Subject: A spraying drone for our dealers

We make farm sprayers and sell them through dealers to contractors and larger farms. Their customers have wet and steep fields where a tractor can't go, so we need an agricultural spraying drone. We expect to sell 1,000 a year. It is a premium product: performance and uptime matter more than the last bit of cost.

It must carry 75 litres (75 kg) of liquid and spray at least 35 litres a minute. The pilot sets the drop size in flight, and must see how much liquid is left. Ready to fly but empty, it should weigh 74 kg. With a full tank we want thrust of at least 1.7 times the weight, about 20 kW in hover, and 0.09 hours in the air.

It has to use the battery packs that our dealers stock: 68.4 V, 34 Ah, 15.3 kg, good for 450 A, or 900 A for ten seconds. The body is 180 by 160 mm and about 325 mm deep. It hangs from a wider head, 50 mm high with its handle, and has a sprung catch at each end, just below the head.

In flight it should stay within a 3.8 m square. For the trailer, one person must fold it without tools to fit a 1.5 m square, 1.1 m high. It must refuse to start while any lock that carries lift is open. The tank must release by hand, since we plan other loads for the same aircraft.

It flies planned rows by satellite, and must see obstacles ahead, at dusk too. Expect crop chemicals, spray mist, dust and a hose-down every evening.

One limit on our side: our moulding tools can't have unscrewing cores.

The designer's answer:

**What the aircraft has to lift**

Piece by piece, I estimate 83 kg empty, not the 74 kg asked for. I size everything for the heavier figure: (83 + 75) × 9.81 = 1550 N.

**Decisions**

1. **Four large rotors.** Lift costs least power on a large disc area. Eight rotors in an even ring inside the 3.8 m square, with the same gaps, could be only about 0.98 m across: 6.1 m² in all. Four of 1608 mm give 8.1 m² and need 13.8 kW of ideal power against 16.0 kW. Four therefore win, though the aircraft can't stay level if one fails. It would then fall, so the flight controller cuts the other three, and always holds it inside a mapped boundary, over ground clear of people, at no more than 8 m/s and 10 m above the ground. Down a slope of 30 degrees, a fall from there takes 2.0 s and carries it 8 × 2.0 = 16 m outward. The clear strip all round is 30 m wide, which leaves 14 m for the moment before the cut, the aircraft's half span, wind and a tumble. The cut is to be tested. On a 2535 mm diagonal the discs span 3.40 m, with 185 mm between neighbours.

2. **Arms that fold sideways.** Folded down, the tip cover would reach 755 mm below a hinge that stands only 767 mm high, and the strap cleat beyond it would touch the ground. Folded level through 130 degrees, the four arms follow each other round the frame. With the blades laid along them, they fit about 1.3 m square.

3. **Aluminium tube arms, 58 mm across.** Each rotor pulls up with 736 N at most.
   - The stub tube, wall 2.5 mm, is worst where it leaves the frame: 736 N × 0.903 m = 664 N m, or 115 MPa.
   - The outer tube, wall 2 mm, sees 420 N m at the hinge's mouth, or 88 MPa.
   - 6061-T6 yields at about 240 MPa. Fatigue, above all at the rivet holes, and the cast hinge's strength have to be worked out before release.

4. **A hinge that can't fly half shut.** Two bronze bushes carry the pivot. A cast tongue lies in a bored cradle, and a strap closes round it. The lever comes to rest 2 mm beyond dead centre, so the strap's pull keeps it shut, and a sprung catch holds it down. A proximity switch sees the lever only when it is past centre. The flight controller needs all four signals before it starts the motors.

5. **Direct-drive motors.** A gearbox would add mass and a part to seal.

| | Needed | Available |
|---|---|---|
| Torque in loaded hover, 1750 rpm | 24 N m | 27 N m rated |
| Torque at full thrust, 2380 rpm | 45 N m | 48 N m peak |
| Current per controller in hover | 290 A / 4 = 73 A | 100 A |
| Current per controller at full thrust | 750 A / 4 = 188 A | 200 A |

   These currents are for 68.4 V. At 61 V, full thrust would take 750 × 68.4 / 61 / 4 = 210 A per controller, so each must be limited to 200 A; that limit isn't set yet. Two 6005 bearings carry each 25 mm shaft. The bell is also a fan, which draws air up between the coils.

6. **Folding blades in glass-filled nylon.** They are moulded in two shots, a spar and then the skin, because one thick shot would set with voids. I estimate a pull of 10.5 kN on each. It passes through a 12 mm shoulder bolt in double shear: 10,500 / (2 × 113 mm²) = 46 MPa. The nylon eye bears 10,500 / (18 × 16 mm²) = 36 MPa; its creep and fatigue when warm and moist still need a sum and a spin test. A disc spring and two friction washers hold the blade where it is put.

7. **The battery sunk into the middle.** Stood on top of the frame, the pack would reach 801 + 323 + 50 = 1174 mm, which breaks the height limit. It drops instead through a square of box beams and between the tank's shoulders. Its head lies on two bearers. At an estimated 5400 N/mm it bounces at 95 Hz, above the blades' beat of 2 × 2500 / 60 = 83 Hz. The battery socket floats on rubber, so the contacts carry no load.

8. **A one-piece tank on four latches.** Rotational moulding in HDPE gives a closed, chemical-resistant shape 1.1 m wide from a cheap tool. Two moulded halves would need large tools and a long weld. Draw latches lift the tank by its rails and stop 12 degrees past centre, so its weight keeps them shut. Opened, they let it sink 11 mm on to headed pins in keyholes. From there it could slide off in flight, and a grip can shut with its hook off the rail. So switches must show each grip past centre and each hook on its rail before the motors start. Four 100 kg load cells weigh the liquid.

9. **Two vane pumps.** A roller pump for this flow needs a head about 105 mm across; a flexible impeller fits a body of about 70 mm over its screw lobes. It moves 8 mL a turn, so 2600 rpm gives 20.8 L/min, or about 20 after slip. It needs 0.55 N m of the motor's 0.8.

10. **Spinning discs for the drops.** With pressure nozzles, drop size follows flow. A disc's speed sets it separately. Four discs of 68 mm throw 10 L/min each at 14,000 rpm, for 0.28 N m of 0.3 rated. That is the liquid's share alone; at 35 L/min in all it is 0.25, and the drag on top is to be measured. They hang on two booms that fold forward once a threaded sleeve is run back by hand.

11. **Skids of one bent tube each.** The tube is 30 by 2 mm. Bends of 40 mm radius are too tight for hard tube, so it is bent annealed, then solution-treated, quenched and aged to T6. Two braces tie the skids together.

12. **Eyes in the nose.** Lidar, camera and radar sit on a folded bracket. A stay and a shelf close it to a box, which stiffens it against the blades' beat. A lamp hangs below, and two satellite antennas stand on the front corners.

**Leads and hoses**

- Two copper bars share the battery's current among the arms. Power and CAN leads run inside the tubes, with a plug and a coil of slack at each hinge.
- A fused cable feeds a hub on the tank, which has a fuse for every pump and atomizer.
- Hoses and leads pass behind each boom's pivot, in an open bend as it folds.

**How it is made at 1,000 a year**

- Beams, straight tubes, motor seats and hangers: drawn or extruded aluminium, sawn and drilled in jigs.
- Frame nodes, leg sockets, motor bases and bells: die cast A380, with draft, and machined only at their seats and some holes.
- Hinges and boom roots: gravity die cast A356, for parts that carry bending.
- Brackets and deck: 5052 sheet, cut by laser; the brackets are bent at a radius of one thickness.
- Blades, covers and pump bodies: injection moulded.
- Lids and sump cap: moulded plain inside, then their threads are chased on a lathe, since the tools have no unscrewing cores.
- Bought: battery, stators and magnet rings, controllers, pump and atomizer motors, impellers, sensors, flow meter, connectors and shaft seals.

**Order of assembly**

1. Bolt beams and stub tubes between the node halves; fit the deck with its electronics.
2. Fit the sensors, the lamp and the hinge forks, then the landing gear.
3. Build the tank with pumps and hub, slide it in from the side and latch it.
4. Fit the booms with their atomizers.
5. Build each outer arm on the bench, hang it on its pivot and add the lock.
6. Connect the leads in the frame's bay from above, then fit cover, bearers, nose shells and battery.

For service, an outer arm comes off at its pivot screws and the plug in the open fork. Four screws free a pump's impeller.

**Check against the brief**

| Target | Verdict |
|---|---|
| 75 litres, 75 kg | Estimated 77.7 litres to the necks; to be tested |
| 35 L/min | Met by calculation: 2 × 20 = 40 L/min |
| Drop size set in flight | Met: disc speed is controlled separately |
| Liquid left | Four load cells weigh it; accuracy in flight and the reading on the pilot's remote to be tested |
| 74 kg empty | **Missed**: about 83 kg, 12% over |
| Thrust 1.7 times weight | Met by calculation: 4 × 736 / 1550 = 1.9, or 1.8 at 61 V and 200 A per controller |
| 20 kW in hover | Estimated 68.4 V × 290 A = 19.8 kW; to be tested |
| 0.09 h | (19.8 + 2.6 kW for spraying) × 0.09 h = 2.0 kWh of the pack's 2.3; to be flown |
| Dealers' battery | Current met: with spraying, hover takes 332 A of 450, and full thrust 792 A of the 900 allowed for ten seconds, or 4 × 200 + 42 = 842 A at 61 V once the limit is set. Fit not shown: the guide leaves 0.4 mm a side, so the stock packs' tolerances and plug must be checked |
| 3.8 m square in flight | Met: 3.40 m |
| Folded 1.5 m square, 1.1 m high | Met: about 1.3 m and 0.97 m |
| One person, no tools | No tools needed; handling to be tried |
| No start unlocked | **Missed**: every arm lock has a switch, but the tank's latches, which carry lift too, have none; the interlock is to be tested |
| Tank released by hand | The latches open by hand; leads and boom hoses must come off too, which is to be tried |
| Satellite rows, obstacles, dusk | Equipment fitted; to be flown |
| Chemicals and hose-down | To be tested |
| Cost | Not costed |

Weak spots that stay open: the excess mass comes from aluminium and glass-filled nylon. Carbon-fibre arms, skids and blades would save part of the 9 kg at a higher price; how much has to be worked out. Some excess stays either way: will you accept it, up to the 83 kg for which thrust and flying time are reckoned above? Peak motor torque has only 6% in hand, to be proved on a test stand. The windings stand in the open air for cooling, with only resin and the bell's deck against spray; if the hose-down harms them, they need a shield. There is no stop button on the aircraft; the remote disarms it. Whether that is enough, a risk assessment must settle.

**Still open: a loose tank and 9 kg**

The model that follows has neither the latches' switches nor any carbon-fibre part. The switches hold up its release: where they sit, what they can see on a nylon grip and how their leads reach the flight controller have to be worked out. The weight waits for your answer.

design.py (build123d, millimetres) builds the pieces and their assembly, and ends with product, the parts list, where each made piece names the folder of its shop programs. Its other words: bodies: what moves as one, the first standing still; joins: how the copies of a body hold; joints: a tree, each at 0 in the pose drawn; stops: copies that meet at the end of a range; loops: pins that close a linkage; springs: their two ends; cables: drawn only; order: each copy with the way it comes from, and how far; show: about six seconds of the product at work; carries: the load of its use; yearly: how many are made in a year; spec: the ratings, loads, sizes and flows of such a product; drives: what moves each axis; tools: tool points with their payload; balances: it walks, flies, swims or balances. Part 1 of 6:

FILE: design.py
"""Agricultural spraying quadcopter with a 75 litre tank. The nose points to -Y, +X is the aircraft's left."""

import functools
import math
from collections import namedtuple

from build123d import *


# ---------------------------------------------------------------- sizes
# Arms. Along an arm: X outward from the aircraft's centre, Y toward the side it folds to, Z up from the tube's axis.
DIAGONAL, ROTOR_D = 2535, 1608
MOTOR_X = DIAGONAL / 2
ARM_Z = 767
ARM_ANGLES = (-135, -45, 45, 135)  # front right, front left, rear left, rear right
TUBE_D, STUB_WALL, ARM_WALL = 58, 2.5, 2
SOCKET_D = TUBE_D + 0.15  # bond line
STUB_FROM, STUB_TO = 262, 540
ARM_FROM, ARM_TO = 612, 1312
LEAD_HOLE_X, LEAD_HOLE_D = 992, 25

# Centre frame
BEAM_AT, BEAM_W, BEAM_H, BEAM_L = 185, 40, 68, 290
BEAM_WEBS, BEAM_FLANGE = (2, 5), 4  # inner and outer web
BEAM_FACE, BEAM_TOP, BEAM_FOOT = BEAM_AT + BEAM_W / 2, ARM_Z + BEAM_H / 2, ARM_Z - BEAM_H / 2
BEAM_BOLTS, DOWEL_D, DOWEL_OUT = (112, 134), 12, 3.5
LAP_H, LAP_STOCK, NODE_WASHER = 67, 0.4, (6.4, 12, 0, 1.6)  # the beams' ends and the nodes' laps are milled
NODE_LAP, NODE_H, NODE_W, NODE_WALL, NODE_SPLIT = 100, 41, 44, 4.5, 0.25
NODE_FROM, NODE_TO, COLLAR_TO = 250, 337, 365
CLAMP_BOLTS, CLAMP_Y = (268, 326), 36
ANTENNA_X, ANTENNA_STUD, NODE_HOLE = 254, 10, (256, 18)
STUB_KEY_X, STUB_KEY_D = 295, 7
DECK_T, DECK_EDGE, DECK_SCREW = 1.9, 200, 80
BATTERY_W, BATTERY_L, BATTERY_FOOT, BATTERY_HEAD, SLEEVE_TOP = 180, 160, 512, 22, 810
BEARER_Y, BEARER_W, BEARER_H, BEARER_L, BEARER_SCREWS = 93.5, 11, 30, 404, (175, 195)  # the two bearers that carry the pack
BEARER_SPACER, BEARER_LIP = (5.3, 10, 0, 4), (BATTERY_L / 2 + 1, 4)  # the lip's edge and thickness
BATTERY_SEAT = BEAM_TOP + BEARER_SPACER[3] + BEARER_H
CATCH_W, CATCH_BITE, CATCH_WEDGE, BATTERY_LIFT = 40, 5, 10, 330
BAY_FOAM, BAY_SQUEEZE, FOAM_T, FOAM_SQUEEZE = 5, 1.7, 3, 1
GUIDE_T, GUIDE_FOOT, GUIDE_PLAY = 3, BEAM_FOOT + BAY_FOAM - BAY_SQUEEZE, 0.4
BAY_AT, BAY_CORNER, BAY_WALL, BAY_DRAFT, SEAL_W, SEAL_T = 161, 64, 2.9, 0.55, 30, 6  # the cover's outer wall and its cable slots
PLUG_Y, PLUG, SOCKET_TOWER, SOCKET_SCREW = 121, (42, 7), (52, 13.5), (44, 20)  # half sizes of the battery's plug and its socket
PLUG_END, PLUG_ROOM, MOUNT_D, MOUNT_T = BEAM_TOP - 26, 3, 9, 2.5  # the room under the plug; the socket's rubber mounts
BAR_OFF, BAR_W, BAR_T, BAR_Z, BAR_SCREW, LUG_T = 23.5, 18, 4.76, BEAM_FOOT + 14, 26, 2.5
BOARD_T, BOARD_CORNER, BOARD_HOLE, STANDOFF = 1.6, 3, 3.2, 8
BOARD_Z = BEAM_FOOT - DECK_T + STANDOFF
FLIGHT_AT, FLIGHT_BOARD = (-58, -118), (84, 52)
POWER_AT, POWER_BOARD = (45, -120), (112, 62)
FLIGHT_PORTS = {"arm": (37, 8.5), "antenna": (37.5, 0), "cell": ((28, 21), (17, 21)), "link": (24, -21), "radio": (-28, 21),
                "motion": (-18, 21)}
POWER_PORTS = {"inlet": (40, 22), "tank": (51, 12), "link": (-44, 15), "computer": (-46, 6), "radar": (-46, -5), "lamp": (-41, -22)}
BAY_UNITS = {  # place on the deck, size, and the sockets on top
    "Fuse block": ((130, 64), (44, 60, 22), ((2, 22), (14, 22), (2, -20), (14, -20), (10, 0))),
    "Motion sensor": ((130, -32), (36, 36, 20), ()),
    "Vision computer": ((-127, 54), (50, 84, 22), ((-14, -30), (0, 32))),
    "Radio link": ((-133, -26), (40, 60, 16), ((-8, 18), (6, 18), (-8, -22), (6, -22)))}
GLAND_AT, GLAND_D, FEED_D, BREATHER_AT = (128, 10), 20, 11, (-85, 120)

# Arm hinge
PIVOT = (590, 30)
FORK_FROM, FORK_SLOT, FORK_TO, FORK_H, CHEEK_H = 472, 548, 679, 40, 43
TONGUE_FROM, TONGUE_TO, TONGUE_R, TONGUE_H = 604, 697, 33, 32
FORK_KEY_X, TONGUE_KEY_X, KEY_ANGLE, RIVET_D = 498, 630, 35, 4.9
POST_X = 566
BAND_X, BAND_W, BAND_GROOVE, STRAP_T, STRAP_R, STRAP_WALL = 662, 34, 39, 15.88, 34, 12
SEAT_STOCK, SEAT_FROM, SEAT_RUN_OUT, SEAT_CUTTER = 0.4, 650, 8, 19.05  # the machined seat of tongue and cradle
STRAP_PIN, LEVER_PIN, CATCH_PIN, LOCK_PIN_D = (0, -48), (12, 46), (-12, 48), 6  # Y and Z
LEVER_T, LEVER_GAP = 1.9, 0.7
PAWL_PIN, PAWL_PIN_D, PAWL_T, PAWL_BITE, PAWL_FLOOR = (-34, 33), 4, 3.04, (0.5, 3), -25.5  # the lever's safety catch
PAWL_SPRING, SPRING_AT, SPRING_L = {"wire": 0.7, "outer": 6, "active_coils": 5, "free_length": 15}, (-17, 41), 11
PROX_AT, PROX_L, PROX_GAP, PROX_BOSS, PROX_LEAD_X = (-35, 31), 25, 1, (630, 644), 592  # the lever's proximity switch
HINGE_SOCKET, HINGE_PLUG, SOCKET_KEY_X = (47, 524, 552), (34, 572), 545  # diameters and ends of the arm's connector
BUSH_D, EAR_SEAT, BUSH_SEAT, LUG_R = 20, 42, 22, 16

# Arm tip and motor; heights from the arm's axis
SEAT_L, SEAT_TOP, SEAT_WALL = 88, 46, 4.5
FOOT = (32, 26)  # the motor's four feet
SEAT_CLAMP_X, SEAT_CLAMP_Z, COVER_SCREW_Z = 26, -40, 9
COVER_FROM, COVER_TO, COVER_W, COVER_TOP, COVER_FOOT, COVER_WALL = -60, 77, 42, 53, -52, 2.4
FOOT_NOTCH = (9, 11)  # half width and depth
CLEAT_Z = 28
MOTOR_R, LIP_R, BASE_Z, BASE_T = 83, 95, 61, 5
PHASE_R, PHASE_BEARING, PHASE_PITCH, PHASE_HOLE, POWER_D = 67, 240, 14, 11, 8  # 16 mm2 leads
STATOR_R, STATOR_BORE, STATOR_Z, STATOR_H, AIR_GAP = 74, 104, 75, 32, 0.7
BEARING_Z, BEARING = (60, 96), (25, 47, 12)  # two 6005
RING_Z, RING_TOP, BELL_TOP, FLANGE_Z = 74, 114, 137, 130
COLLAR_R, COLLAR_T, RING_SCREW_R, RING_SCREWS, PILOT_H = 75, 6, 79, 8, 3.5  # the magnet ring's collar and the bell's pilot in it
BELL_DECK, BELL_DISH, BELL_WALL, VANES, BELL_GUSSETS = 124, 2, 2.5, 24, 12
SPIGOT_D, HUB_SCREW, BELL_SCREW = 12, 13, 19
HUB_T, HUB_H, HUB_W, BLADE_X = 9, 20, 54, 62
ROOT_R, ROOT_T, SLEEVE_D = 28, 16, 18
BLADE_BOLT, BLADE_WASHER = (12, 40, 10, 16.4), (13, 20, 0, 2)  # ISO 7379: shoulder, its length, thread, its length
NUT_WASHER = (10.5, 20, 0, 2)  # ISO 7089, under the blade bolt's nut: it bridges the shoulder's hole
DISC_SPRING, DISC_SPRING_H = (18.3, 35.5, 0.9), 1.4  # DIN 2093 C 35.5, 2.05 high when free: 700 N as fitted
SHIM_T = HUB_H - HUB_T - (ROOT_T + DISC_SPRING_H) / 2
ROTOR_Z = BELL_TOP + HUB_H
ROTOR_ANGLES = (-3, 2, 11, 9)  # the blades' bearings from +X
BLADE_TIP = ROTOR_D / 2 - BLADE_X
BLADE_ROWS = [  # from the pivot: leading edge, chord, pitch, thickness, rise, slenderness of the tail
    (18, 22, 44, 0, 14.5, 0, 0.5), (60, 25, 52, 9, 14.5, 1, 0.7), (130, 33, 86, 21, 13.5, 4, 1.3), (200, 38, 104, 19, 12.5, 8, 1.7),
    (320, 35, 96, 14, 11, 16, 1.7), (480, 27, 74, 10, 8.2, 26, 1.7), (640, 18, 50, 7, 5.4, 37, 1.7), (715, 13, 36, 6, 3.6, 42, 1.7),
    (BLADE_TIP, 7, 20, 6, 2, 44, 1.7)]
SPAR_ROWS = [(4.6, 0.1, 0.9), (4.8, 0.08, 0.88), (4.8, 0.05, 0.76), (4.4, 0.04, 0.66), (3.8, 0.04, 0.63), (2.8, 0.05, 0.52),
             *[(1.8, 0.06, 0.42)] * 3]  # at each row: thickness, and from where to where along the chord
SPAR_END, SPAR_R, SPAR_T, SPAR_HUB_D, SPAR_PIPS, PIP_D = 630, 24, 5.2, 26, ((200, 5, 13.5), (400, 8, 25), (590, 8, 36)), 5
ESC_FROM, ESC_TO, ESC_H, ESC_BACK, ESC_FRONT = 962, 1123, 80, -24, -72
SADDLE_X, SADDLE_L, SADDLE_SCREW = 1049, 58, (18, 36.5)

# Landing gear
LEG_D, LEG_WALL, LEG_LEAN, LEG_TOP_X, LEG_IN = 30, 2, 27, 242, 12
SKID_BEND, SKID_FOOT_Y, SKID_RISE_Y, SKID_RISE = 40, 288, 204, 78
SOCKET_L, SOCKET_T, SOCKET_BOLT = 82, 7, 64
BRACE_Z, BRACE_D, BRACE_WALL, BRACE_IN, BRACE_CLAMP_X = 415, 28, 1.5, 26, 187
TEE_L, TEE_BRANCH, TEE_BOLTS, BRANCH_BOLTS = 48, 80, (-34, 28), (38, 62)

# Booms. Along a boom: X outward from the leg, Z up.
BOOM_Z, BOOM_SWEEP, BOOM_D, BOOM_WALL = 305, 41, 30, 1.5
BOOM_PIVOT, BOOM_FROM, BOOM_TO, BOOM_SLOT = (64, 10), 127, 878, 14  # the pivot lies toward the front
ROOT_SECTIONS = [(-5, 17, 28), (4, 22, 37), (20, 23.5, 40), (44, 23, 36), (72, 22.4, 29)]  # along the boom: half width and height
ROOT_EYE, ROOT_EYE_D, ROOT_WALL = 34, 14, 4.5
LOCK_FROM, LOCK_TO, LOCK_D, LOCK_PITCH = 107, 185, 42, 3
HORN_R, LOCK_CONE, LOCK_ANGLE = 20.7, 10, 10  # the cone that the lock tightens on
ROOT_CLAMP, BRIDGE, BRIDGE_GAP = (-23.5, 15), (88, 104), 0.6  # the stop on the root's rear side
BOOM_DOG = (8, 7, 5.5, 4.2)  # DIN 922: thread, its length, dog point, its length
NOZZLES_X, HOSE_HOLES_X, HOSE_HOLE_D = (476, 857), (415, 700), 20
HANGER_L, TIP_L, TIP_SLEEVE_FROM, HANGER_DROP, HANGER_SCREW = 34, 120, 672, 50, 21
TIP_KEYS, TIP_CLAMPS, HANGER_CLAMP_Z = (788, 825), (776, 812), -20.5
HANGER_PLAY, HANGER_SLIT = 0.4, (9, 12)
SPINNER_H, SPINNER_NOSE, CUP_FLOOR, DISC_Z, DISC_D, CUP_SCREW = 24, 60, 76, 92, 68, 13  # down from the hanger

# Tank
TANK_FOOT, BAND_TO, TANK_TOP, TANK_LIP, TANK_WALL = 200, 500, 610, 6.5, 3.2
RECESS_Y, FRONT_LEAN = -190, 11  # the flat recess in the front, at the band's top
BOTTOM_Z, BOTTOM_SLOPE = 246, 13  # the wings' flat bottoms, on the centre line
KEEL_Y, FUNNEL_Z = -70, 255  # the slope that carries the sump runs from the keel to the recess
PILLAR_KNEE, PILLAR_HIP = (-181, 335), (-211, 404)  # Y and Z of the creases in the pillars beside the recess
LINE_BLENDS, STATION_BLENDS = (8, 8, 10, 10, 10, 12), (12, 12, 16, 14, 18, 90, 56)
SHOULDER_LINE_BLENDS, SHOULDER_STATION_BLENDS = (12, 16, 16, 10, 10), (22, 12, 30, 12, 20, 30)
NECK_X, NECK_D, NECK_TOP, NECK_KNEE, NECK_FLARE, LID_D, LID_H = 432, 192, 534, 515, 38, 220, 35  # the flare is in degrees
FILLER_H, FILLER_PITCH = 24, 4
SUMP_D, SUMP_H, SUMP_PITCH = 64, 22, 3
GASKET_T, SQUEEZE, VENT_D, VENT_HOLE = 2, 0.35, 20, 7
LID_GASKET_T, LID_SQUEEZE = 5, 1.6  # closed-cell EPDM sponge: 200 N and 10 N m shut a lid
NUT_FLANGE, BOSS_FLANGE_D, BOSS_D, INSERT_D, INSERT_L, CELL_STUD = 1.5, 32, 14, 9, 11, 14
LATCH_Y, LATCH_Z, CLEVIS_PIN, CLEVIS_SCREW, KEEPER_PIN, KEEPER_SCREW, HOOK_T = 78, 768, 17, 20, 34, 14, 4.76
LATCH_CRANK, LATCH_PAST, GRIP_W, GRIP_PIN_D = 14, 12, 16.5, 5  # shut, the crank stands so many degrees past upright
HANGER_X = BEAM_FACE + CLEVIS_PIN
RAIL_X, RAIL_W, RAIL_H, RAIL_L, RAIL_WALL, RAIL_ROOF = 208, 58, 28, 204, 3, 5
PAD_D, PAD_H, PAD_SPIGOT, PAD_INSERT = 66, 7, 22, (14, 17, 14.5)  # the four bosses that the tank hangs by; insert, length, thread
RAIL_TOP, BUFFER_Y, BUFFER = 703, 68, (20, 30)
KEEPER_Z = RAIL_TOP + KEEPER_PIN
GUIDE_PIN, PIN_STUD, KEYHOLE, TANK_DROP = (190, 40), 8.5, 9.5, 11
PUMP_AT, PUMP_YAW, PUMP_DROP, BRACKET_T = (260, -48), 28, 46, 2.28  # where the motor's face stands under the wing
PUMP_D, PUMP_H, PUMP_MOTOR_L, PUMP_SCREW, PUMP_SHAFT, PUMP_SPIGOT = 62, 32, 88, 21, 10, 22
CHAMBER_D, CHAMBER_H, CHAMBER_OFF, PUMP_WALL, PUMP_DRAFT = 40, 19, 2, 3, 0.7  # the bore lies off the shaft's axis
IMPELLER_HUB, IMPELLER_VANES, VANE_L, VANE_T = 19, 6, 12, 3.4
SHAFT_SEAL, PUMP_RING = (PUMP_SHAFT, PUMP_SPIGOT, 7), (43, 2)  # DIN 3760, and the cover's O-ring
PUMP_COVER_T, PORT_X, PORT_H, CARTRIDGE = 4, 12.5, 22, (16, 21, 17)  # the push-in cartridge: hose, outside, length
PUMP_FOOT, PUMP_FOOT_Y = (12, 46), 40
METER_Y, METER_SCREWS, FLOAT_Y = 26, 17, -42
PILLAR_CLIP, BOTTOM_CLIP, CLIP_EYE, PUMP_LEAD_D = (166, 26), (246, -106), (0, -11, 5), 6
BOX_Z, BOX_W, BOX_H, BOX_D, BOX_EAR = 345, 112, 58, 37, 64
SPRAY_BOARD, BOX_BOARD_Z, BOX_PLUG, FEED_PLUG_Y, FEED_PLUG_D = (102, 48), 6, (32, 14, -11.5), -10, 23
FEED_FLANGE, FEED_SCREW, BOOM_PLUG_D = 28, 11.3, 16
SPRAY_PORTS = {"inlet": (7, 17), "pump": (22.2, 3), "boom": (39.8, 3), "bus": (0, -2), "sensors": (-36, -19)}

# Nose; outlines in Y and Z
NOSE_Y, NOSE_W, NOSE_WALL = -350, 56, 2.5
NOSE_SIDE = [(-168, 706, 16), (-152, 835, 16), (-248, 889, 70), (NOSE_Y, 889, 18), (NOSE_Y, 678, 62)]
NOSE_SHOULDER = [  # at each half width, its section: it swells out of the side, and wraps the front beam above and below
    *[(x, [(-300, 742), (-244, 668), (-162, 676), (-165, 826), (-238, 862), (-306, 842)]) for x in (30, 46)],
    (57.5, [(-226, 706), (-222, 680), (-163, 688), (-166, 821), (-206, 825), (-226, 815)]),
    (97, [(-215, 726), (-208, 713), (-165, 716), (-167, 816), (-200, 818), (-215, 811)]),
    (97, [(-210, 729), (-204, 719), (-171, 722), (-173, 810), (-199, 812), (-210, 807)])]
LIDAR_Z, CAMERA_Z, SENSOR_Y, RADAR_AT, FACE_SCREW = 843, 761, -312, (-290, 756), (22, 798)
NOSE_EAR, NOSE_SCREWS_Z, BRACKET_X, BRACKET_SCREW_X = 116, (753, 781), 44, 57
SHELF_Z, SHELF_T, SHELF_SIDES, SHELF_FRONT = 788, 7.94, (-268, -218), 8
COMPASS_Y, COMPASS, COMPASS_SCREW = -300, (36, 16, 6), 14  # under the shelf, over 200 from every motor lead: 4 uT in hover
LAMP_AT, LAMP_TILT, LAMP_BOARD, LAMP_SCREW, LAMP_PORT = (-260, 655), 15, (87, 46), 39, (10, -9)
LEDS, LAMP_WIRE_D = [(x, y) for y in (-13, 13) for x in range(-30, 31, 10)], 7
LAMP_SCREWS = [(-LAMP_SCREW, 0), (LAMP_SCREW, 0)]

X, Y, Z = Vector(1, 0, 0), Vector(0, 1, 0), Vector(0, 0, 1)
SIDES = (-1, 1)
CUT, KEEP = Mode.SUBTRACT, Mode.INTERSECT
PRESS = 0.03  # a pin's hole is reamed so much under size
LEAD_IN, SMALL_LEAD_IN = 0.8, 0.5  # chamfers on the mouths of sockets; on small bores, and the ends of tubes and dowels
COARSE = {3: 0.5, 4: 0.7, 5: 0.8, 6: 1, 8: 1.25, 10: 1.5, 12: 1.75}


# ---------------------------------------------------------------- features
def sin(angle):
    return math.sin(math.radians(angle))


def cos(angle):
    return math.cos(math.radians(angle))


def tan(angle):
    return math.tan(math.radians(angle))


def outline(points):
    """A sketch through points (x, y) or (x, y, corner radius)."""
    anticlockwise = sum(a[0] * b[1] - a[1] * b[0] for a, b in zip(points, points[1:] + points[:1])) > 0
    with BuildSketch() as sketch:
        Polygon(*[p[:2] for p in points[::1 if anticlockwise else -1]], align=None)
        for p in points:
            if len(p) > 2:
                fillet(sketch.vertices().sort_by_distance((*p[:2], 0))[0], p[2])
    return sketch.sketch


def about_x(half):
    """The points and their mirror images in the X axis."""
    return half + [(p[0], -p[1], *p[2:]) for p in half[::-1] if p[1]]


def about_y(half):
    return half + [(-p[0], *p[1:]) for p in half[::-1] if p[0]]


def oblong(x0, x1, y0, y1, r=0):
    return outline([(x, y, r) if r else (x, y) for x, y in ((x0, y0), (x1, y0), (x1, y1), (x0, y1))])


def octagon(x0, x1, y0, y1, c):
    return [(x0 + c, y0), (x1 - c, y0), (x1, y0 + c), (x1, y1 - c), (x1 - c, y1), (x0 + c, y1), (x0, y1 - c), (x0, y0 + c)]


def inset(sketch, by):
    return Face(sketch.face().outer_wire().offset_2d(-by, kind=Kind.INTERSECTION))


def prism(sketch, z0, z1, draft=0, on=Plane.XY):
    """The sketch extruded from z0 to z1 along the plane's normal, narrowing by the draft."""
    face, way = sketch.face(), (0, 0, abs(z1 - z0))
    solid = Solid.extrude_taper(face, way, draft) if draft else Solid.extrude(face, way)
    return (solid if z1 > z0 else solid.mirror(Plane.XY)).moved(on.location * Pos(0, 0, z0))


def both_ways(sketch, half, draft, on=Plane.XY):
    return [prism(sketch, 0, side * half, draft, on) for side in SIDES]


def slab(x0, x1, y0, y1, z0, z1):
    return Solid.make_box(abs(x1 - x0), abs(y1 - y0), abs(z1 - z0), Plane((min(x0, x1), min(y0, y1), min(z0, z1))))


def rod(a, b, d, draft=0):
    """A round from a to b, d across at a, narrowing by the draft."""
    way = Vector(b) - Vector(a)
    plane = Plane(a, z_dir=way)
    return Solid.make_cone(d / 2, d / 2 - way.length * tan(draft), way.length, plane) if draft else Solid.make_cylinder(d / 2, way.length, plane)


def post(x, y, z0, z1, d, draft=0):
    return rod((x, y, z0), (x, y, z1), d, draft)


def turned(profile, on=Plane.XY, angle=360):
    """The profile (radius, height) revolved about the plane's normal."""
    return Solid.revolve(outline(profile).face().moved(Plane.XZ.location), angle, Axis.Z).moved(on.location)


def faceted(*rings):
    """The convex body through rings (height, points)."""
    with BuildPart() as part:
        ConvexPolyhedron([(x, y, z) for z, points in rings for x, y in points])
    return part.part.solid()


def set_back(corner, toward_point, size):
    return corner + (toward_point - corner) * min(size / (toward_point - corner).length, 0.45)


def sunk(grid, wall):
    """The control points of the surface that lies a wall inside that of the grid."""
    def moved(i, j):
        row, at = grid[i], grid[i][j]
        normals = [((row[(j + s) % len(row)] - at) * s).cross((grid[i + t][j] - at) * t).normalized()
                   for s in SIDES for t in SIDES if 0 <= i + t < len(grid)]
        mean = sum(normals, Vector()) / len(normals)
        return at - mean * wall / mean.length ** 2

    rows = [[moved(i, j) for j in range(len(grid[0]))] for i in range(len(grid))]
    for end in (0, -1):
        rows[end] = [Vector(p.X, p.Y, rows[end][0].Z) for p in rows[end]]
    return rows


def sculpted(lines, line_blends, station_blends, wall=0):
    """The body through closed lines of points, which run anticlockwise and follow each other upward; the first and the last are level,
    and bound its ends. The edges along the lines and the stations are blended over so wide a band. With a wall: the room inside."""
    def spans(count):
        return [span for k in range(0, count, 3) for span in ((k, k + 1, k + 2), (k + 2, (k + 3) % count))]

    rows = [[p for k, (at, size) in enumerate(zip(line, station_blends))
             for p in (set_back(at, line[k - 1], size), at, set_back(at, line[(k + 1) % len(line)], size))]
            for line in [[Vector(p) for p in line] for line in lines]]
    grid = [[set_back(a, b, size) if step else a for a, b in zip(rows[k], rows[k + step])]
            for k, size in enumerate(line_blends, 1) for step in (-1, 0, 1)]
    grid = [rows[0], *grid[1:-1], rows[-1]]
    grid, stations = sunk(grid, wall) if wall else grid, spans(len(grid[0]))
    faces = [Face.make_bezier_surface([[grid[i][j] for i in up] for j in along]) for up in spans(len(grid))[:-1] for along in stations]
    ends = [Face(Wire([Edge.make_bezier(*[row[j] for j in along]) for along in stations])) for row in (grid[0], grid[-1])]
    return Solid(Shell(faces + ends))


def level(z, points):
    return [(x, y, z) for x, y in points]


def around(solid, count, start=0):
    return [solid.rotate(Axis.Z, start + 360 * k / count) for k in range(count)]


def toward(at, z, x=None):
    return Plane(at, x_dir=x, z_dir=z).location


def spot(place, *point):
    return (place * Pos(*point)).position


def way(place, *direction):
    return spot(place, *direction) - place.position


Bore = namedtuple("Bore", "at along d depth tap tap_depth ream countersink pitch", defaults=(0, 0, 0, 0, 0))


def tapped(at, along, size, depth, blind=False):
    return Bore(at, along, round(size - COARSE[size] + 0.01, 1), depth + (3 if blind else 2.5) * COARSE[size], size, depth)


def minor(size, pitch):
    """The radius of a nut's core."""
    return size / 2 - 0.541 * pitch


def reamed(at, along, d, depth, under=0):
    return Bore(at, along, d - (0.2 if d < 13 else 0.5), depth + 2, ream=round(d - under, 2))


def carried(bores, place):
    return [b._replace(at=spot(place, *b.at), along=way(place, *b.along)) for b in bores]


def drilled(bores):
    """What drill, tap, reamer and countersink take out."""
    tools = []
    for b in bores:
        r, wide = (b.ream or b.d) / 2, max(b.tap, b.ream, b.d) / 2
        mouth = [(b.countersink / 2 + 2, -2), (wide, b.countersink / 2 - wide)] if b.countersink else [(wide, -2)]
        thread = [(wide, b.tap_depth), (r, b.tap_depth)] if b.tap else []
        tools.append(turned([(0, -2), *mouth, *thread, (r, b.depth), (0, b.depth + 0.6 * r)], Plane(b.at, z_dir=b.along)))
    return tools


def lead_in(at, along, d, size=LEAD_IN):
    """The chamfer on a bore's mouth."""
    return turned([(0, -0.5), (d / 2 + size + 0.5, -0.5), (d / 2 - 0.5, size + 0.5), (0, size + 0.5)], Plane(at, z_dir=along))


def end_chamfer(at, along, d):
    """The chamfer on the end of a tube that runs along from there."""
    r = d / 2
    return turned([(r - SMALL_LEAD_IN - 0.2, -0.2), (r + 0.2, -0.2), (r + 0.2, SMALL_LEAD_IN + 0.2)], Plane(at, z_dir=along))


def allowance(angle, t):
    """The flat length of a bend whose inner radius is the thickness."""
    return math.radians(abs(angle)) * 1.38 * t


def folded(flat, t, bends):
    """A blank folded along Y at (where the bend starts, angle): one bend on each side of the origin at most."""
    blank = prism(flat, 0, t)
    starts = [x for x, _ in bends]
    solids = (blank & slab(min(starts) if min(starts) < 0 else -500, max(starts), -1000, 1000, -1, t + 1)).solids()
    for x, angle in bends:
        side = math.copysign(1, x)
        axis = Axis((x, 0, 2 * t if angle > 0 else -t), (0, -side * math.copysign(1, angle), 0))
        flange = (blank & slab(x + side * allowance(angle, t), side * 500, -1000, 1000, -1, t + 1)).solid().moved(Pos(-side * allowance(angle, t), 0))
        root = flange.faces().sort_by(Axis.X)[0 if side > 0 else -1]
        solids += [Solid.revolve(root, abs(angle), axis), flange.rotate(axis, abs(angle))]
    return solids


def corners(x, y):
    return [(sx * x, sy * y) for sx in SIDES for sy in SIDES]


def board_holes(size):
    return corners(size[0] / 2 - 4, size[1] / 2 - 4)


# ---------------------------------------------------------------- places
ARMS = [Pos(0, 0, ARM_Z) * Rot(0, 0, angle) for angle in ARM_ANGLES]
HALF_TURN = [Rot(0, 0, 180), Location()]  # right, left
LEG = Pos(LEG_TOP_X, 0, -NODE_H) * Rot(0, -LEG_LEAN, 0)  # on an arm: Z runs up the leg


def on_diagonal(x, y):
    """A point of the frame's corner, along and across the arm."""
    return (x + y) * cos(45), (x - y) * cos(45)


def leg_at(z):
    """How far a leg's axis lies from the centre at that height, in X and in Y."""
    return (LEG_TOP_X + (ARM_Z - NODE_H - z) * tan(LEG_LEAN)) * cos(45)


LAP_BOLTS = about_x([on_diagonal(BEAM_AT, BEAM_BOLTS[0])]) + about_x([(CLAMP_BOLTS[1], CLAMP_Y)])
LEG_BOLTS = about_x([on_diagonal(BEAM_AT, BEAM_BOLTS[1]), (CLAMP_BOLTS[0], CLAMP_Y)])
BEAM_DOWELS = about_x([on_diagonal(BEAM_AT, x) for x in BEAM_BOLTS])
DECK_SCREWS = corners(DECK_SCREW, BEAM_AT) + [(side * BEAM_AT, 0) for side in SIDES]
STANDOFFS = [(at[0] + x, at[1] + y) for at, size in ((FLIGHT_AT, FLIGHT_BOARD), (POWER_AT, POWER_BOARD)) for x, y in board_holes(size)]
UNIT_SCREWS = {name: [(0, side * (size[1] / 2 - 8)) for side in SIDES] for name, (_, size, _) in BAY_UNITS.items()}
BAY_SCREWS = [(BAY_UNITS[name][0][0] + x, BAY_UNITS[name][0][1] + y) for name, screws in UNIT_SCREWS.items() for x, y in screws]
SOCKET_SCREWS = [(x, PLUG_Y + y) for x, y in corners(*SOCKET_SCREW)]
BEARER_FEET = [at for x in BEARER_SCREWS for at in corners(x, BEARER_Y)]
GUIDE_PINS = corners(*GUIDE_PIN)
DECK_GROMMETS, GROMMET_D, GROMMET_WAYS = [(side * 128, -72) for side in SIDES], 22, (-4, 4)
KEYHOLES = ((0, 10), (-KEYHOLE, 13), (KEYHOLE, 13))
SEAL_X = (2 * BAY_AT - BAY_CORNER) * cos(45) - BAY_WALL / 2  # along an arm
SEALS = [*[arm * toward((SEAL_X, 0, 0), X, Y) for arm in ARMS], toward((0, BAY_WALL / 2 - BAY_AT, ARM_Z), -Y, X)]  # Z points out of the bay
ARM_WAYS = [(0, 5, POWER_D), (0, -6, POWER_D), (0, 15, 4)]  # a cable's place in its seal, and its size
ANTENNA_WAYS, NOSE_WAYS = [(side * 5, 24, 3) for side in SIDES], [(-4, 3.5, 5), (4, 3.5, 5), (-3.5, -4, 4), (3.5, -4, 4)]


# ---------------------------------------------------------------- centre frame
def beam_section():
    with BuildSketch() as section:
        RectangleRounded(BEAM_W, BEAM_H, 3)
        add(oblong(BEAM_WEBS[0] - BEAM_W / 2, BEAM_W / 2 - BEAM_WEBS[1], BEAM_FLANGE - BEAM_H / 2, BEAM_H / 2 - BEAM_FLANGE, 2), mode=CUT)
    return section.sketch


def beam_bores(screws):
    """Along X; +Y is the outer face."""
    return ([Bore((side * x, 0, up * LAP_H / 2), -Z * up, DOWEL_D + 0.1, depth, countersink=DOWEL_D + 0.1 + 2 * SMALL_LEAD_IN)
             for x in BEAM_BOLTS for side in SIDES for up, depth in ((1, BEAM_H), (-1, 2))]
            + [tapped((x, 0, side * BEAM_H / 2), -Z * side, 4, BEAM_FLANGE + 2) for x in screws for side in SIDES])


def on_beam_face(x, z):
    return tapped((x, BEAM_W / 2, z - ARM_Z), -Y, 5, BEAM_WEBS[1] + 2)


SIDE_BEAM_BORES = (beam_bores([0]) + [on_beam_face(side * LATCH_Y + s * CLEVIS_SCREW, LATCH_Z) for side in SIDES for s in SIDES]
                   + [Bore((side * GUIDE_PIN[1] + x, GUIDE_PIN[0] - BEAM_AT, -BEAM_H / 2), Z, d, 10) for side in SIDES for x, d in KEYHOLES]
                   + [tapped((side * BEARER_Y, x - BEAM_AT, BEAM_H / 2), -Z, 5, BEAM_FLANGE + 2.5) for side in SIDES for x in BEARER_SCREWS])
REAR_BEAM_BORES = beam_bores([-DECK_SCREW, DECK_SCREW])
FRONT_BEAM_BORES = (REAR_BEAM_BORES + [on_beam_face(x, z) for x in (-NOSE_EAR, NOSE_EAR, -BRACKET_SCREW_X, BRACKET_SCREW_X) for z in NOSE_SCREWS_Z]
                    + [Bore((0, BEAM_W / 2, 0), -Y, GROMMET_D, BEAM_W + 1)])


BEAM_LAP = NODE_LAP - 1.5


def beam(bores):
    with BuildPart() as part:
        add(prism(beam_section(), -BEAM_L / 2, BEAM_L / 2, on=Plane.YZ))
        add([slab(x * BEAM_LAP, x * BEAM_L, -BEAM_W, BEAM_W, z * LAP_H / 2, z * BEAM_H) for x, z in corners(1, 1)], mode=CUT)
        add(drilled(bores), mode=CUT)
    return part.part


def make_side_beam():
    return beam(SIDE_BEAM_BORES)


def make_front_beam():
    return beam(FRONT_BEAM_BORES)


def make_rear_beam():
    return beam(REAR_BEAM_BORES)


DOWEL, DOWEL_L = (7, DOWEL_D), LAP_H + 2 * DOWEL_OUT - 0.1


def make_beam_dowel():
    """Round each bolt: it keys the beam to both halves of the node, and keeps the bolt from crushing it."""
    with BuildPart() as part:
        add(ring(*DOWEL, -DOWEL_L / 2, DOWEL_L / 2))
        add([end_chamfer((0, 0, side * DOWEL_L / 2), -Z * side, DOWEL_D) for side in SIDES], mode=CUT)
    return part.part


NODE_BORES = [tapped((ANTENNA_X, 0, NODE_H), -Z, 10, ANTENNA_STUD + 3.5),
              *[Bore((NODE_HOLE[0], side * NODE_W, NODE_HOLE[1]), -Y * side, 4, NODE_WALL + 2) for side in SIDES]]
NODE_PLAN = about_x([(*on_diagonal(BEAM_AT - BEAM_W / 2, NODE_LAP), 6), (*on_diagonal(BEAM_FACE, NODE_LAP), 6), (NODE_FROM + 2, NODE_W - 8)])


def node_pocket():
    return prism(oblong(NODE_FROM - 8, CLAMP_BOLTS[0] - 3, NODE_WALL - NODE_W, NODE_W - NODE_WALL, 3), 0, NODE_H - NODE_WALL, 1.5)


LAP_CAST, LAP_END, LAP_KEEP, DOWEL_SEAT_D = LAP_H / 2 - LAP_STOCK, NODE_FROM - 0.5, 10, DOWEL_D + 0.1


def dowel_seats():
    return [post(x, y, LAP_CAST, LAP_CAST + DOWEL_OUT, DOWEL_D - 0.8, 1) for x, y in BEAM_DOWELS]


def node_casting():
    """Two of these clamp a stub and the ends of two beams; a peg in each keys the stub."""
    block = about_x([(NODE_FROM, NODE_W), (NODE_TO - 7, NODE_W, 5), (NODE_TO, NODE_W - 8, 5)])
    inner, ceiling = NODE_W - NODE_WALL, NODE_H - NODE_WALL
    with BuildPart() as part:
        add(prism(outline(block), NODE_SPLIT, NODE_H, 1.5))
        add(prism(outline(NODE_PLAN), LAP_CAST, NODE_H, 1.5))
        add(turned([(0, NODE_TO - 4), (36.5, NODE_TO - 4), (36, NODE_TO + 10), (32.5, COLLAR_TO), (0, COLLAR_TO)],
                   Plane.YZ) & slab(0, 400, -50, 50, NODE_SPLIT, 50))
        add(node_pocket(), mode=CUT)
        add(prism(outline(about_x([(CLAMP_BOLTS[0] + 3, inner), (CLAMP_BOLTS[1], inner), (CLAMP_BOLTS[1], inner - 8), (NODE_TO - 5, inner - 8)])), 0,
                  ceiling, 1.5), mode=CUT)
        add([post(x, side * CLAMP_Y, ceiling + 1, NODE_SPLIT, 13.4, 1) for x in CLAMP_BOLTS for side in SIDES])
        add(post(ANTENNA_X, 0, ceiling + 1, NODE_H - ANTENNA_STUD, 18, 2))
        add(rod((NODE_FROM, 0, 0), (COLLAR_TO + 1, 0, 0), TUBE_D), mode=CUT)
        add(post(STUB_KEY_X, 0, ceiling + 1, TUBE_D / 2 - STUB_WALL - 0.5, STUB_KEY_D + 0.15, 1))
        add([*dowel_seats(), post(ANTENNA_X, 0, NODE_H, NODE_H - ANTENNA_STUD, 7.8, 1),
             *[post(x, y, NODE_H + 1, NODE_SPLIT, 7.4, 0.6) for x, y in LAP_BOLTS + LEG_BOLTS]], mode=CUT)
    return part.part


def make_node_half():
    with BuildPart() as part:
        add(node_casting())
        add(slab(0, LAP_END, -100, 100, LAP_CAST - 1, LAP_H / 2).cut(post(ANTENNA_X, 0, 0, NODE_H, 2 * LAP_KEEP)), mode=CUT)
        add([*[post(x, y, LAP_CAST, LAP_H / 2 + DOWEL_OUT, DOWEL_SEAT_D) for x, y in BEAM_DOWELS], *drilled(NODE_BORES)], mode=CUT)
        add([lead_in((x, y, LAP_H / 2), Z, DOWEL_SEAT_D, SMALL_LEAD_IN) for x, y in BEAM_DOWELS], mode=CUT)
    return part.part


def deck_outline():
    """A cross that lies on the beams, between the nodes."""
    lap, inner = BEAM_LAP, BEAM_AT - BEAM_W / 2 - 0.5
    return outline(about_y(about_x([(lap, DECK_EDGE, 4), (lap, inner, 4), (inner, lap, 4), (DECK_EDGE, lap, 4)])))


def deck_flat():
    with BuildSketch() as flat:
        add(deck_outline())
        add(battery_plan(DECK_PLAY), mode=CUT)
        for points, d in ((DECK_SCREWS + BAY_SCREWS + [BREATHER_AT], 4.5), (DECK_GROMMETS, GROMMET_D), ([GLAND_AT], GLAND_D + 0.3),
                          (SOCKET_SCREWS, MOUNT_D),
                          *[([(x, y + off) for x, y in GUIDE_PINS], d + 0.4) for off, d in KEYHOLES]):
            with Locations(points):
                Circle(d / 2, mode=CUT)
    return flat.sketch


DECK_PLAY = 1.5  # round the battery
DECK_BORES = [Bore((x, y, DECK_T), -Z, 4.2, DECK_T + 1) for x, y in STANDOFFS]


def make_deck():
    with BuildPart() as part:
        extrude(deck_flat(), DECK_T)
        add(drilled(DECK_BORES), mode=CUT)
    return part.part


def grommet(hole, t, lip=2, wall=2.5):
    r = hole / 2
    return spindle([(r - wall, -2), (r + lip, -2), (r + lip, 0), (r, 0), (r, t), (r + lip, t), (r + lip, t + 2), (r - wall, t + 2)], [])


def make_grommet():
    """Split, and tight on two load cells' leads."""
    with BuildPart() as part:
        add([grommet(GROMMET_D, DECK_T), post(0, 0, -2, DECK_T + 2, GROMMET_D)])
        add([post(0, y, -2, DECK_T + 2, 3) for y in GROMMET_WAYS], mode=CUT)
    return part.part


def make_feed_gland():
    with BuildPart() as part:
        add([prism(hexagon(24), 0, -4), turned([(0, 8), (GLAND_D / 2, 8), (GLAND_D / 2, -8), (12, -8), (12, -24, 6), (0, -24)])])
        add(post(0, 0, -24, 8, FEED_D), mode=CUT)
    return part.part


def panel_nut(d, flats, height):
    with BuildPart() as part:
        extrude(hexagon(flats), height)
        add(post(0, 0, 0, height, d), mode=CUT)
    return part.part


def make_breather():
    return spindle([(0, 0), (6, 0), (6, 0.4), (0, 0.4)], [])


def make_beam_grommet():
    return grommet(GROMMET_D, BEAM_W)


def battery_plan(grow):
    return oblong(-BATTERY_W / 2 - grow, BATTERY_W / 2 + grow, -BATTERY_L / 2 - grow, BATTERY_L / 2 + grow, 10 + grow)


def bay_plan(grow):
    at, corner = BAY_AT + grow, BAY_CORNER + grow * 2 * tan(22.5)
    return outline([(x, y, 10 + grow) for x, y in octagon(-at, at, -at, at, corner)])


def plug_plan(half, grow=0):
    return oblong(-half[0] - grow, half[0] + grow, -half[1] - grow, half[1] + grow, 3)


def seal_outline(grow, low, high):
    """A cable slot in the cover's wall, in its seal's coordinates; it widens downward."""
    return outline(about_y([(SEAL_W / 2 + grow - z * tan(1), z) for z in (low - ARM_Z, high - ARM_Z)]))


def seal_slots():
    return [prism(seal_outline(0, GUIDE_FOOT - 1, BEAM_TOP), -3, 3).moved(seal) for seal in SEALS]


def make_battery_guide():
    """The electronics' cover: its outer wall and the battery's sleeve both stand on gaskets on the deck. It guides the pack and bears no weight."""
    top, mouth = BEAM_TOP + GUIDE_T, GUIDE_PLAY + (SLEEVE_TOP - GUIDE_FOOT) * tan(0.8)
    with BuildPart() as part:
        add(prism(bay_plan(0), BEAM_TOP, GUIDE_FOOT, BAY_DRAFT))
        add([prism(bay_plan((BEAM_TOP - GUIDE_FOOT) * tan(BAY_DRAFT) - BAY_WALL), GUIDE_FOOT, BEAM_TOP, BAY_DRAFT), *seal_slots()], mode=CUT)
        add(prism(deck_outline(), BEAM_TOP, top, 2))
        add(prism(battery_plan(mouth + 3), BEAM_TOP, GUIDE_FOOT, 0.8))
        add([prism(battery_plan(mouth + 3.2), top, SLEEVE_TOP, 2), prism(plug_plan(PLUG, 4.6), top, top + 3, 2).moved(Pos(0, PLUG_Y))])
        add([prism(battery_plan(mouth), SLEEVE_TOP, GUIDE_FOOT - 1, 0.8), prism(plug_plan(PLUG, 2), top + 3, BEAM_TOP, 2).moved(Pos(0, PLUG_Y))],
            mode=CUT)
        add([post(x, y, BEAM_TOP, top, 4.6) for x, y in DECK_SCREWS], mode=CUT)
        notch = oblong(-20, 20, -10, 10, 4)
        add([prism(notch, BEAM_TOP, top, -2).moved(Pos(x, y)) for x, y in corners(BEARER_SCREWS[0] + 13, BEARER_Y + 3.5)], mode=CUT)
    return part.part


def frame_of(outer, inner):
    with BuildSketch() as flat:
        add(outer)
        add(inner, mode=CUT)
    return flat.sketch


def blank(flat, t):
    with BuildPart() as part:
        extrude(flat, t)
    return part.part


def bay_gasket_flat():
    return frame_of(bay_plan(3), bay_plan(-6))


def make_bay_gasket():
    return blank(bay_gasket_flat(), BAY_FOAM)


def sleeve_gasket_flat():
    return frame_of(battery_plan(7), battery_plan(DECK_PLAY))


def make_sleeve_gasket():
    return blank(sleeve_gasket_flat(), BAY_FOAM)


def socket_gasket_flat():
    return frame_of(plug_plan(SOCKET_TOWER), plug_plan(PLUG, 2))


def make_socket_gasket():
    return blank(socket_gasket_flat(), FOAM_T)


def seal_flat(ways):
    """Fills a slot of the cover; the slits that let the cables into their holes are left off"""
    with BuildSketch() as flat:
        add(seal_outline(1, BEAM_FOOT + BAY_FOAM, BEAM_TOP + BAY_SQUEEZE))
        for x, y, d in ways:
            with Locations((x, y)):
                Circle(d / 2, mode=CUT)
    return flat.sketch


def make_front_arm_seal():
    return blank(seal_flat(ARM_WAYS + ANTENNA_WAYS), SEAL_T)


def make_rear_arm_seal():
    return blank(seal_flat(ARM_WAYS), SEAL_T)


def make_nose_seal():
    return blank(seal_flat(NOSE_WAYS), SEAL_T)


def bus_bar_flat():
    with BuildSketch() as flat:
        RectangleRounded(2 * BAR_SCREW + 22, BAR_W, 4)
        with Locations((-BAR_SCREW, 0), (0, 0), (BAR_SCREW, 0)):
            Circle(3.3, mode=CUT)
    return flat.sketch


def make_bus_bar():
    return blank(bus_bar_flat(), BAR_T)


SOCKET_H = 3


def bay_unit(name):
    _, (w, l, h), ports = BAY_UNITS[name]
    with BuildPart() as part:
        add([prism(oblong(-w / 2, w / 2, -l / 2, l / 2, 4), 0, h), *[post(x, y, h, h + SOCKET_H, 9) for x, y in ports]])
        add([post(x, y, 0, 8, 4) for x, y in UNIT_SCREWS[name]], mode=CUT)
    return part.part


def board(size, holes, opening=0, thickness=BOARD_T):
    with BuildPart() as part:
        with BuildSketch():
            RectangleRounded(*size, BOARD_CORNER)
            with Locations(holes):
                Circle(BOARD_HOLE / 2, mode=CUT)
            if opening:
                Circle(opening / 2, mode=CUT)
        extrude(amount=thickness)
    return part.part


def make_flight_board():
    return board(FLIGHT_BOARD, board_holes(FLIGHT_BOARD))


def make_power_board():
    return board(POWER_BOARD, board_holes(POWER_BOARD))


def bearer_section():
    """In Y and Z: a box with a lip toward the pack. The lip's sloping underside takes the catch."""
    (edge, lip), inner, outer, foot = BEARER_LIP, BEARER_Y - BEARER_W / 2, BEARER_Y + BEARER_W / 2, BATTERY_SEAT - BEARER_H
    return frame_of(outline([(edge + 1.5, BATTERY_SEAT), (edge, BATTERY_SEAT - 2), (edge, BATTERY_SEAT - lip, 0.4), (inner, wedge_z(inner), 0.8),
                             (inner, foot, 0.5), (outer, foot, 0.5), (outer, BATTERY_SEAT, 0.5)]),
                    oblong(inner + 1.6, outer - 1.6, foot + 3.5, BATTERY_SEAT - 3.5, 1.5))


def wedge_z(y):
    return BATTERY_SEAT - BEARER_LIP[1] - (y - BEARER_LIP[0]) * tan(CATCH_WEDGE)


BEARER_BORES = [Bore((side * x, BEARER_Y, BATTERY_SEAT), -Z, 5.3, BEARER_H + 1) for side in SIDES for x in BEARER_SCREWS]


def make_battery_bearer():
    """Two span the side beams, and the pack's head lies on them: 5400 N/mm, so that it bounces at 95 Hz, above the blades' beat."""
    with BuildPart() as part:
        add(prism(bearer_section(), -BEARER_L / 2, BEARER_L / 2, on=Plane.YZ))
        add(drilled(BEARER_BORES), mode=CUT)
    return part.part


CATCH_TIP = BEARER_LIP[0] + CATCH_BITE

CATCH_TRAVEL, CATCH_BACK, CATCH_Z = CATCH_TIP - BATTERY_L / 2, BATTERY_L / 2 - 10, (SLEEVE_TOP + 6, wedge_z(BATTERY_L / 2 - 2))


def make_battery():
    """18S pack; its head carries the plug, with two blades a pole and the bus pins, and the handle, whose trigger draws in the catches."""
    half_w, half_l, head = BATTERY_W / 2, BATTERY_L / 2, BATTERY_SEAT + BATTERY_HEAD
    with BuildPart() as part:
        add(prism(battery_plan(0), BATTERY_FOOT, BATTERY_SEAT))
        add([slab(x - 2, x + 2, s * (half_l - 3), s * (half_l + 1), BATTERY_FOOT + 14, 690) for x in range(-56, 57, 28) for s in SIDES], mode=CUT)
        add([slab(s * (half_w - 3), s * (half_w + 1), y - 2, y + 2, BATTERY_FOOT + 14, 690) for y in range(-56, 57, 28) for s in SIDES], mode=CUT)
        add(prism(oblong(-half_w - 6, half_w + 6, -BEARER_Y - BEARER_W / 2, PLUG_Y + 20, 20), BATTERY_SEAT, head, 12))
        add(prism(outline(about_y([(52, head), (66, head), (56, head + 28, 12)])), -12, 12, on=Plane.XZ))
        add(prism(outline(about_y([(52, head), (47, head + 17, 5)])), -13, 13, on=Plane.XZ), mode=CUT)
        add(prism(plug_plan(PLUG), PLUG_END, BATTERY_SEAT).moved(Pos(0, PLUG_Y)))
        add(around(slab(-CATCH_W / 2 - 0.1, CATCH_W / 2 + 0.1, CATCH_BACK - CATCH_TRAVEL, half_l, CATCH_Z[0] - 0.05, CATCH_Z[1] + 0.05), 2), mode=CUT)
    return part.part


def make_battery_catch():
    """The bearer pushes it in as the pack goes down; its spring then drives the wedge under the lip until the head is tight on its seat."""
    low, high = CATCH_Z
    with BuildPart() as part:
        add(prism(outline([(CATCH_BACK, low), (BATTERY_L / 2 - 0.5, low), (CATCH_TIP, wedge_z(CATCH_TIP) - 1.5), (CATCH_TIP, wedge_z(CATCH_TIP)),
                           (BATTERY_L / 2 - 2, high), (CATCH_BACK, high)]), -CATCH_W / 2, CATCH_W / 2, on=Plane.YZ))
    return part.part


TOWER_Z, SOCKET_FOOT = BEAM_TOP - FOAM_T + FOAM_SQUEEZE, BEAM_FOOT + MOUNT_T
TERMINALS = [(x, y) for x in (-BAR_SCREW, 0, BAR_SCREW) for y in (-BAR_OFF, BAR_OFF)]


def make_battery_socket():
    """It floats on four rubber mounts and follows the plug, so that the contacts neither carry load nor slide."""
    with BuildPart() as part:
        add(prism(plug_plan((SOCKET_TOWER[0], BAR_OFF + BAR_W / 2)), SOCKET_FOOT, BAR_Z))
        add(prism(plug_plan(SOCKET_TOWER), BAR_Z, TOWER_Z))
        add([prism(plug_plan(PLUG, 0.1), PLUG_END - PLUG_ROOM, TOWER_Z), prism(plug_plan(PLUG, 2), TOWER_Z, TOWER_Z - 4, 27)], mode=CUT)
        add([post(x, y, BAR_Z, BAR_Z - 10, 6) for x, y in TERMINALS], mode=CUT)
        add([post(x, y, SOCKET_FOOT, SOCKET_FOOT + 9, 4) for x, y in corners(*SOCKET_SCREW)], mode=CUT)
    return part.part


def make_socket_mount():
    r, top = MOUNT_D / 2, DECK_T + MOUNT_T
    return spindle([(2.75, -MOUNT_T), (r + 0.5, -MOUNT_T), (r + 1.2, 0), (r, 0), (r, DECK_T), (r + 2, DECK_T), (r + 2, top), (2.75, top)], [])


def make_mount_sleeve():
    r, top = MOUNT_D / 2, DECK_T + MOUNT_T
    return spindle([(2.15, -MOUNT_T - 1), (r + 2, -MOUNT_T - 1), (r + 2, -MOUNT_T), (2.75, -MOUNT_T), (2.75, top), (2.15, top)], [])


LUG_END, FEED_LUG = 30, (12, 18)


def make_cable_lug():
    with BuildPart() as part:
        add([prism(oblong(-8, 16, -7, 7, 3), 0, LUG_T), prism(oblong(-5.5, 5.5, 0, 20, 5), 13, LUG_END, on=Plane.YZ)])
        add(post(0, 0, 0, 3, 6.4), mode=CUT)
    return part.part


def make_feed_lug():
    with BuildPart() as part:
        add([prism(oblong(-7, FEED_LUG[0], -6, 6, 3), 0, LUG_T), post(FEED_LUG[0], 0, 0, FEED_LUG[1], 9)])
        add(post(0, 0, 0, 3, 6.4), mode=CUT)
    return part.part


def inline_plug(d, half):
    """A plug in its socket; the leads leave along Z."""
    r = d / 2
    return spindle([(0, -half), (0.6 * r, -half), (0.8 * r, -0.6 * half), (0.8 * r, -5), (r, -5), (r, 5), (0.8 * r, 5), (0.8 * r, 0.6 * half),
                    (0.6 * r, half), (0, half)], [])


def make_rtk_antenna():
    with BuildPart() as part:
        add(turned([(0, -ANTENNA_STUD), (5, -ANTENNA_STUD), (5, 0), (24, 0), (24, 14, 3), (17, 21), (17, 85, 3), (0, 85)]))
    return part.part


# ---------------------------------------------------------------- landing gear
SOCKET_TOP = Plane((0, 0, 0), x_dir=(cos(LEG_LEAN), 0, -sin(LEG_LEAN)), z_dir=(sin(LEG_LEAN), 0, cos(LEG_LEAN)))
SOCKET_PAD, SOCKET_BORE = 21, LEG_D + 0.1
SOCKET_BORES = (carried([Bore((x - LEG_TOP_X, y, 0), -Z, 6.6, SOCKET_T + 0.5) for x, y in LEG_BOLTS], SOCKET_TOP.location)
                + [Bore((0, SOCKET_PAD, -SOCKET_BOLT), -Y, 5.3, 2 * SOCKET_PAD + 1)])


def leg_socket_casting():
    """Z runs up the leg; the slanted flange lies under the node."""
    with BuildPart() as part:
        add(prism(outline(about_x([(-24, 44, 9), (36, 44, 9)])), 20, -30, 1) & slab(-60, 60, -60, 60, -SOCKET_T, 0).moved(SOCKET_TOP.location))
        add([post(0, 0, 20, -42, 42.5, 0.7), post(0, 0, -41, -SOCKET_L, 39, 1)])
        gusset = faceted((0, corners(3, 42)), (-40, corners(2.2, 16)))
        add([gusset.moved(Pos(10, 0, -7)), faceted((0, corners(5.6, SOCKET_PAD + 0.6)), (-SOCKET_BOLT - 8, corners(4.6, SOCKET_PAD - 0.1)))])
        split(bisect_by=SOCKET_TOP, keep=Keep.BOTTOM)
        add(post(0, 0, -SOCKET_L, 12, SOCKET_BORE - 0.6, 0.55), mode=CUT)
    return part.part


def make_leg_socket():
    with BuildPart() as part:
        add(leg_socket_casting())
        add([post(0, 0, -SOCKET_L, 12, SOCKET_BORE), lead_in((0, 0, -SOCKET_L), Z, SOCKET_BORE), *drilled(SOCKET_BORES)], mode=CUT)
    return part.part


def tee_place(sx, sy):
    """Z runs up the leg, X leans toward the brace."""
    up = Vector(-sx * sin(LEG_LEAN) * cos(45), -sy * sin(LEG_LEAN) * cos(45), cos(LEG_LEAN))
    return toward((sx * leg_at(BRACE_Z), sy * leg_at(BRACE_Z), BRACE_Z), up, -X * sx + up * (sx * up.X))


TEES = [tee_place(sx, sy) for sx in SIDES for sy in SIDES]
BRANCH = Vector(math.sqrt(1 - sin(LEG_LEAN) ** 2 / 2), 0, sin(LEG_LEAN) * cos(45))
TEE_PAD, TEE_SPLIT = 20, 0.2
TEE_BOLTS_AT = [Z * z for z in TEE_BOLTS] + [BRANCH * x for x in BRANCH_BOLTS]


def across(at, half):
    return Bore(Vector(at) + Y * half, -Y, 5.3, 2 * half + 1)


def skid_points():
    """The corners of the left skid's centre line, from the front leg's top."""
    top = ARM_Z - NODE_H - LEG_IN * cos(LEG_LEAN)
    foot, rise = LEG_D / 2, LEG_D / 2 + SKID_RISE
    half = [(top, leg_at(top)), (foot, leg_at(foot)), (foot, SKID_FOOT_Y), (rise, SKID_RISE_Y)]
    return [Vector(leg_at(z), -y, z) for z, y in half] + [Vector(leg_at(z), y, z) for z, y in half[::-1]]


SKID_BORES = ([b for arm in ARMS[1:3] for b in carried([across((0, 0, -SOCKET_BOLT), LEG_D / 2)], arm * LEG)]
              + [b for tee in TEES[2:] for b in carried([across(Z * z, LEG_D / 2) for z in TEE_BOLTS], tee)])
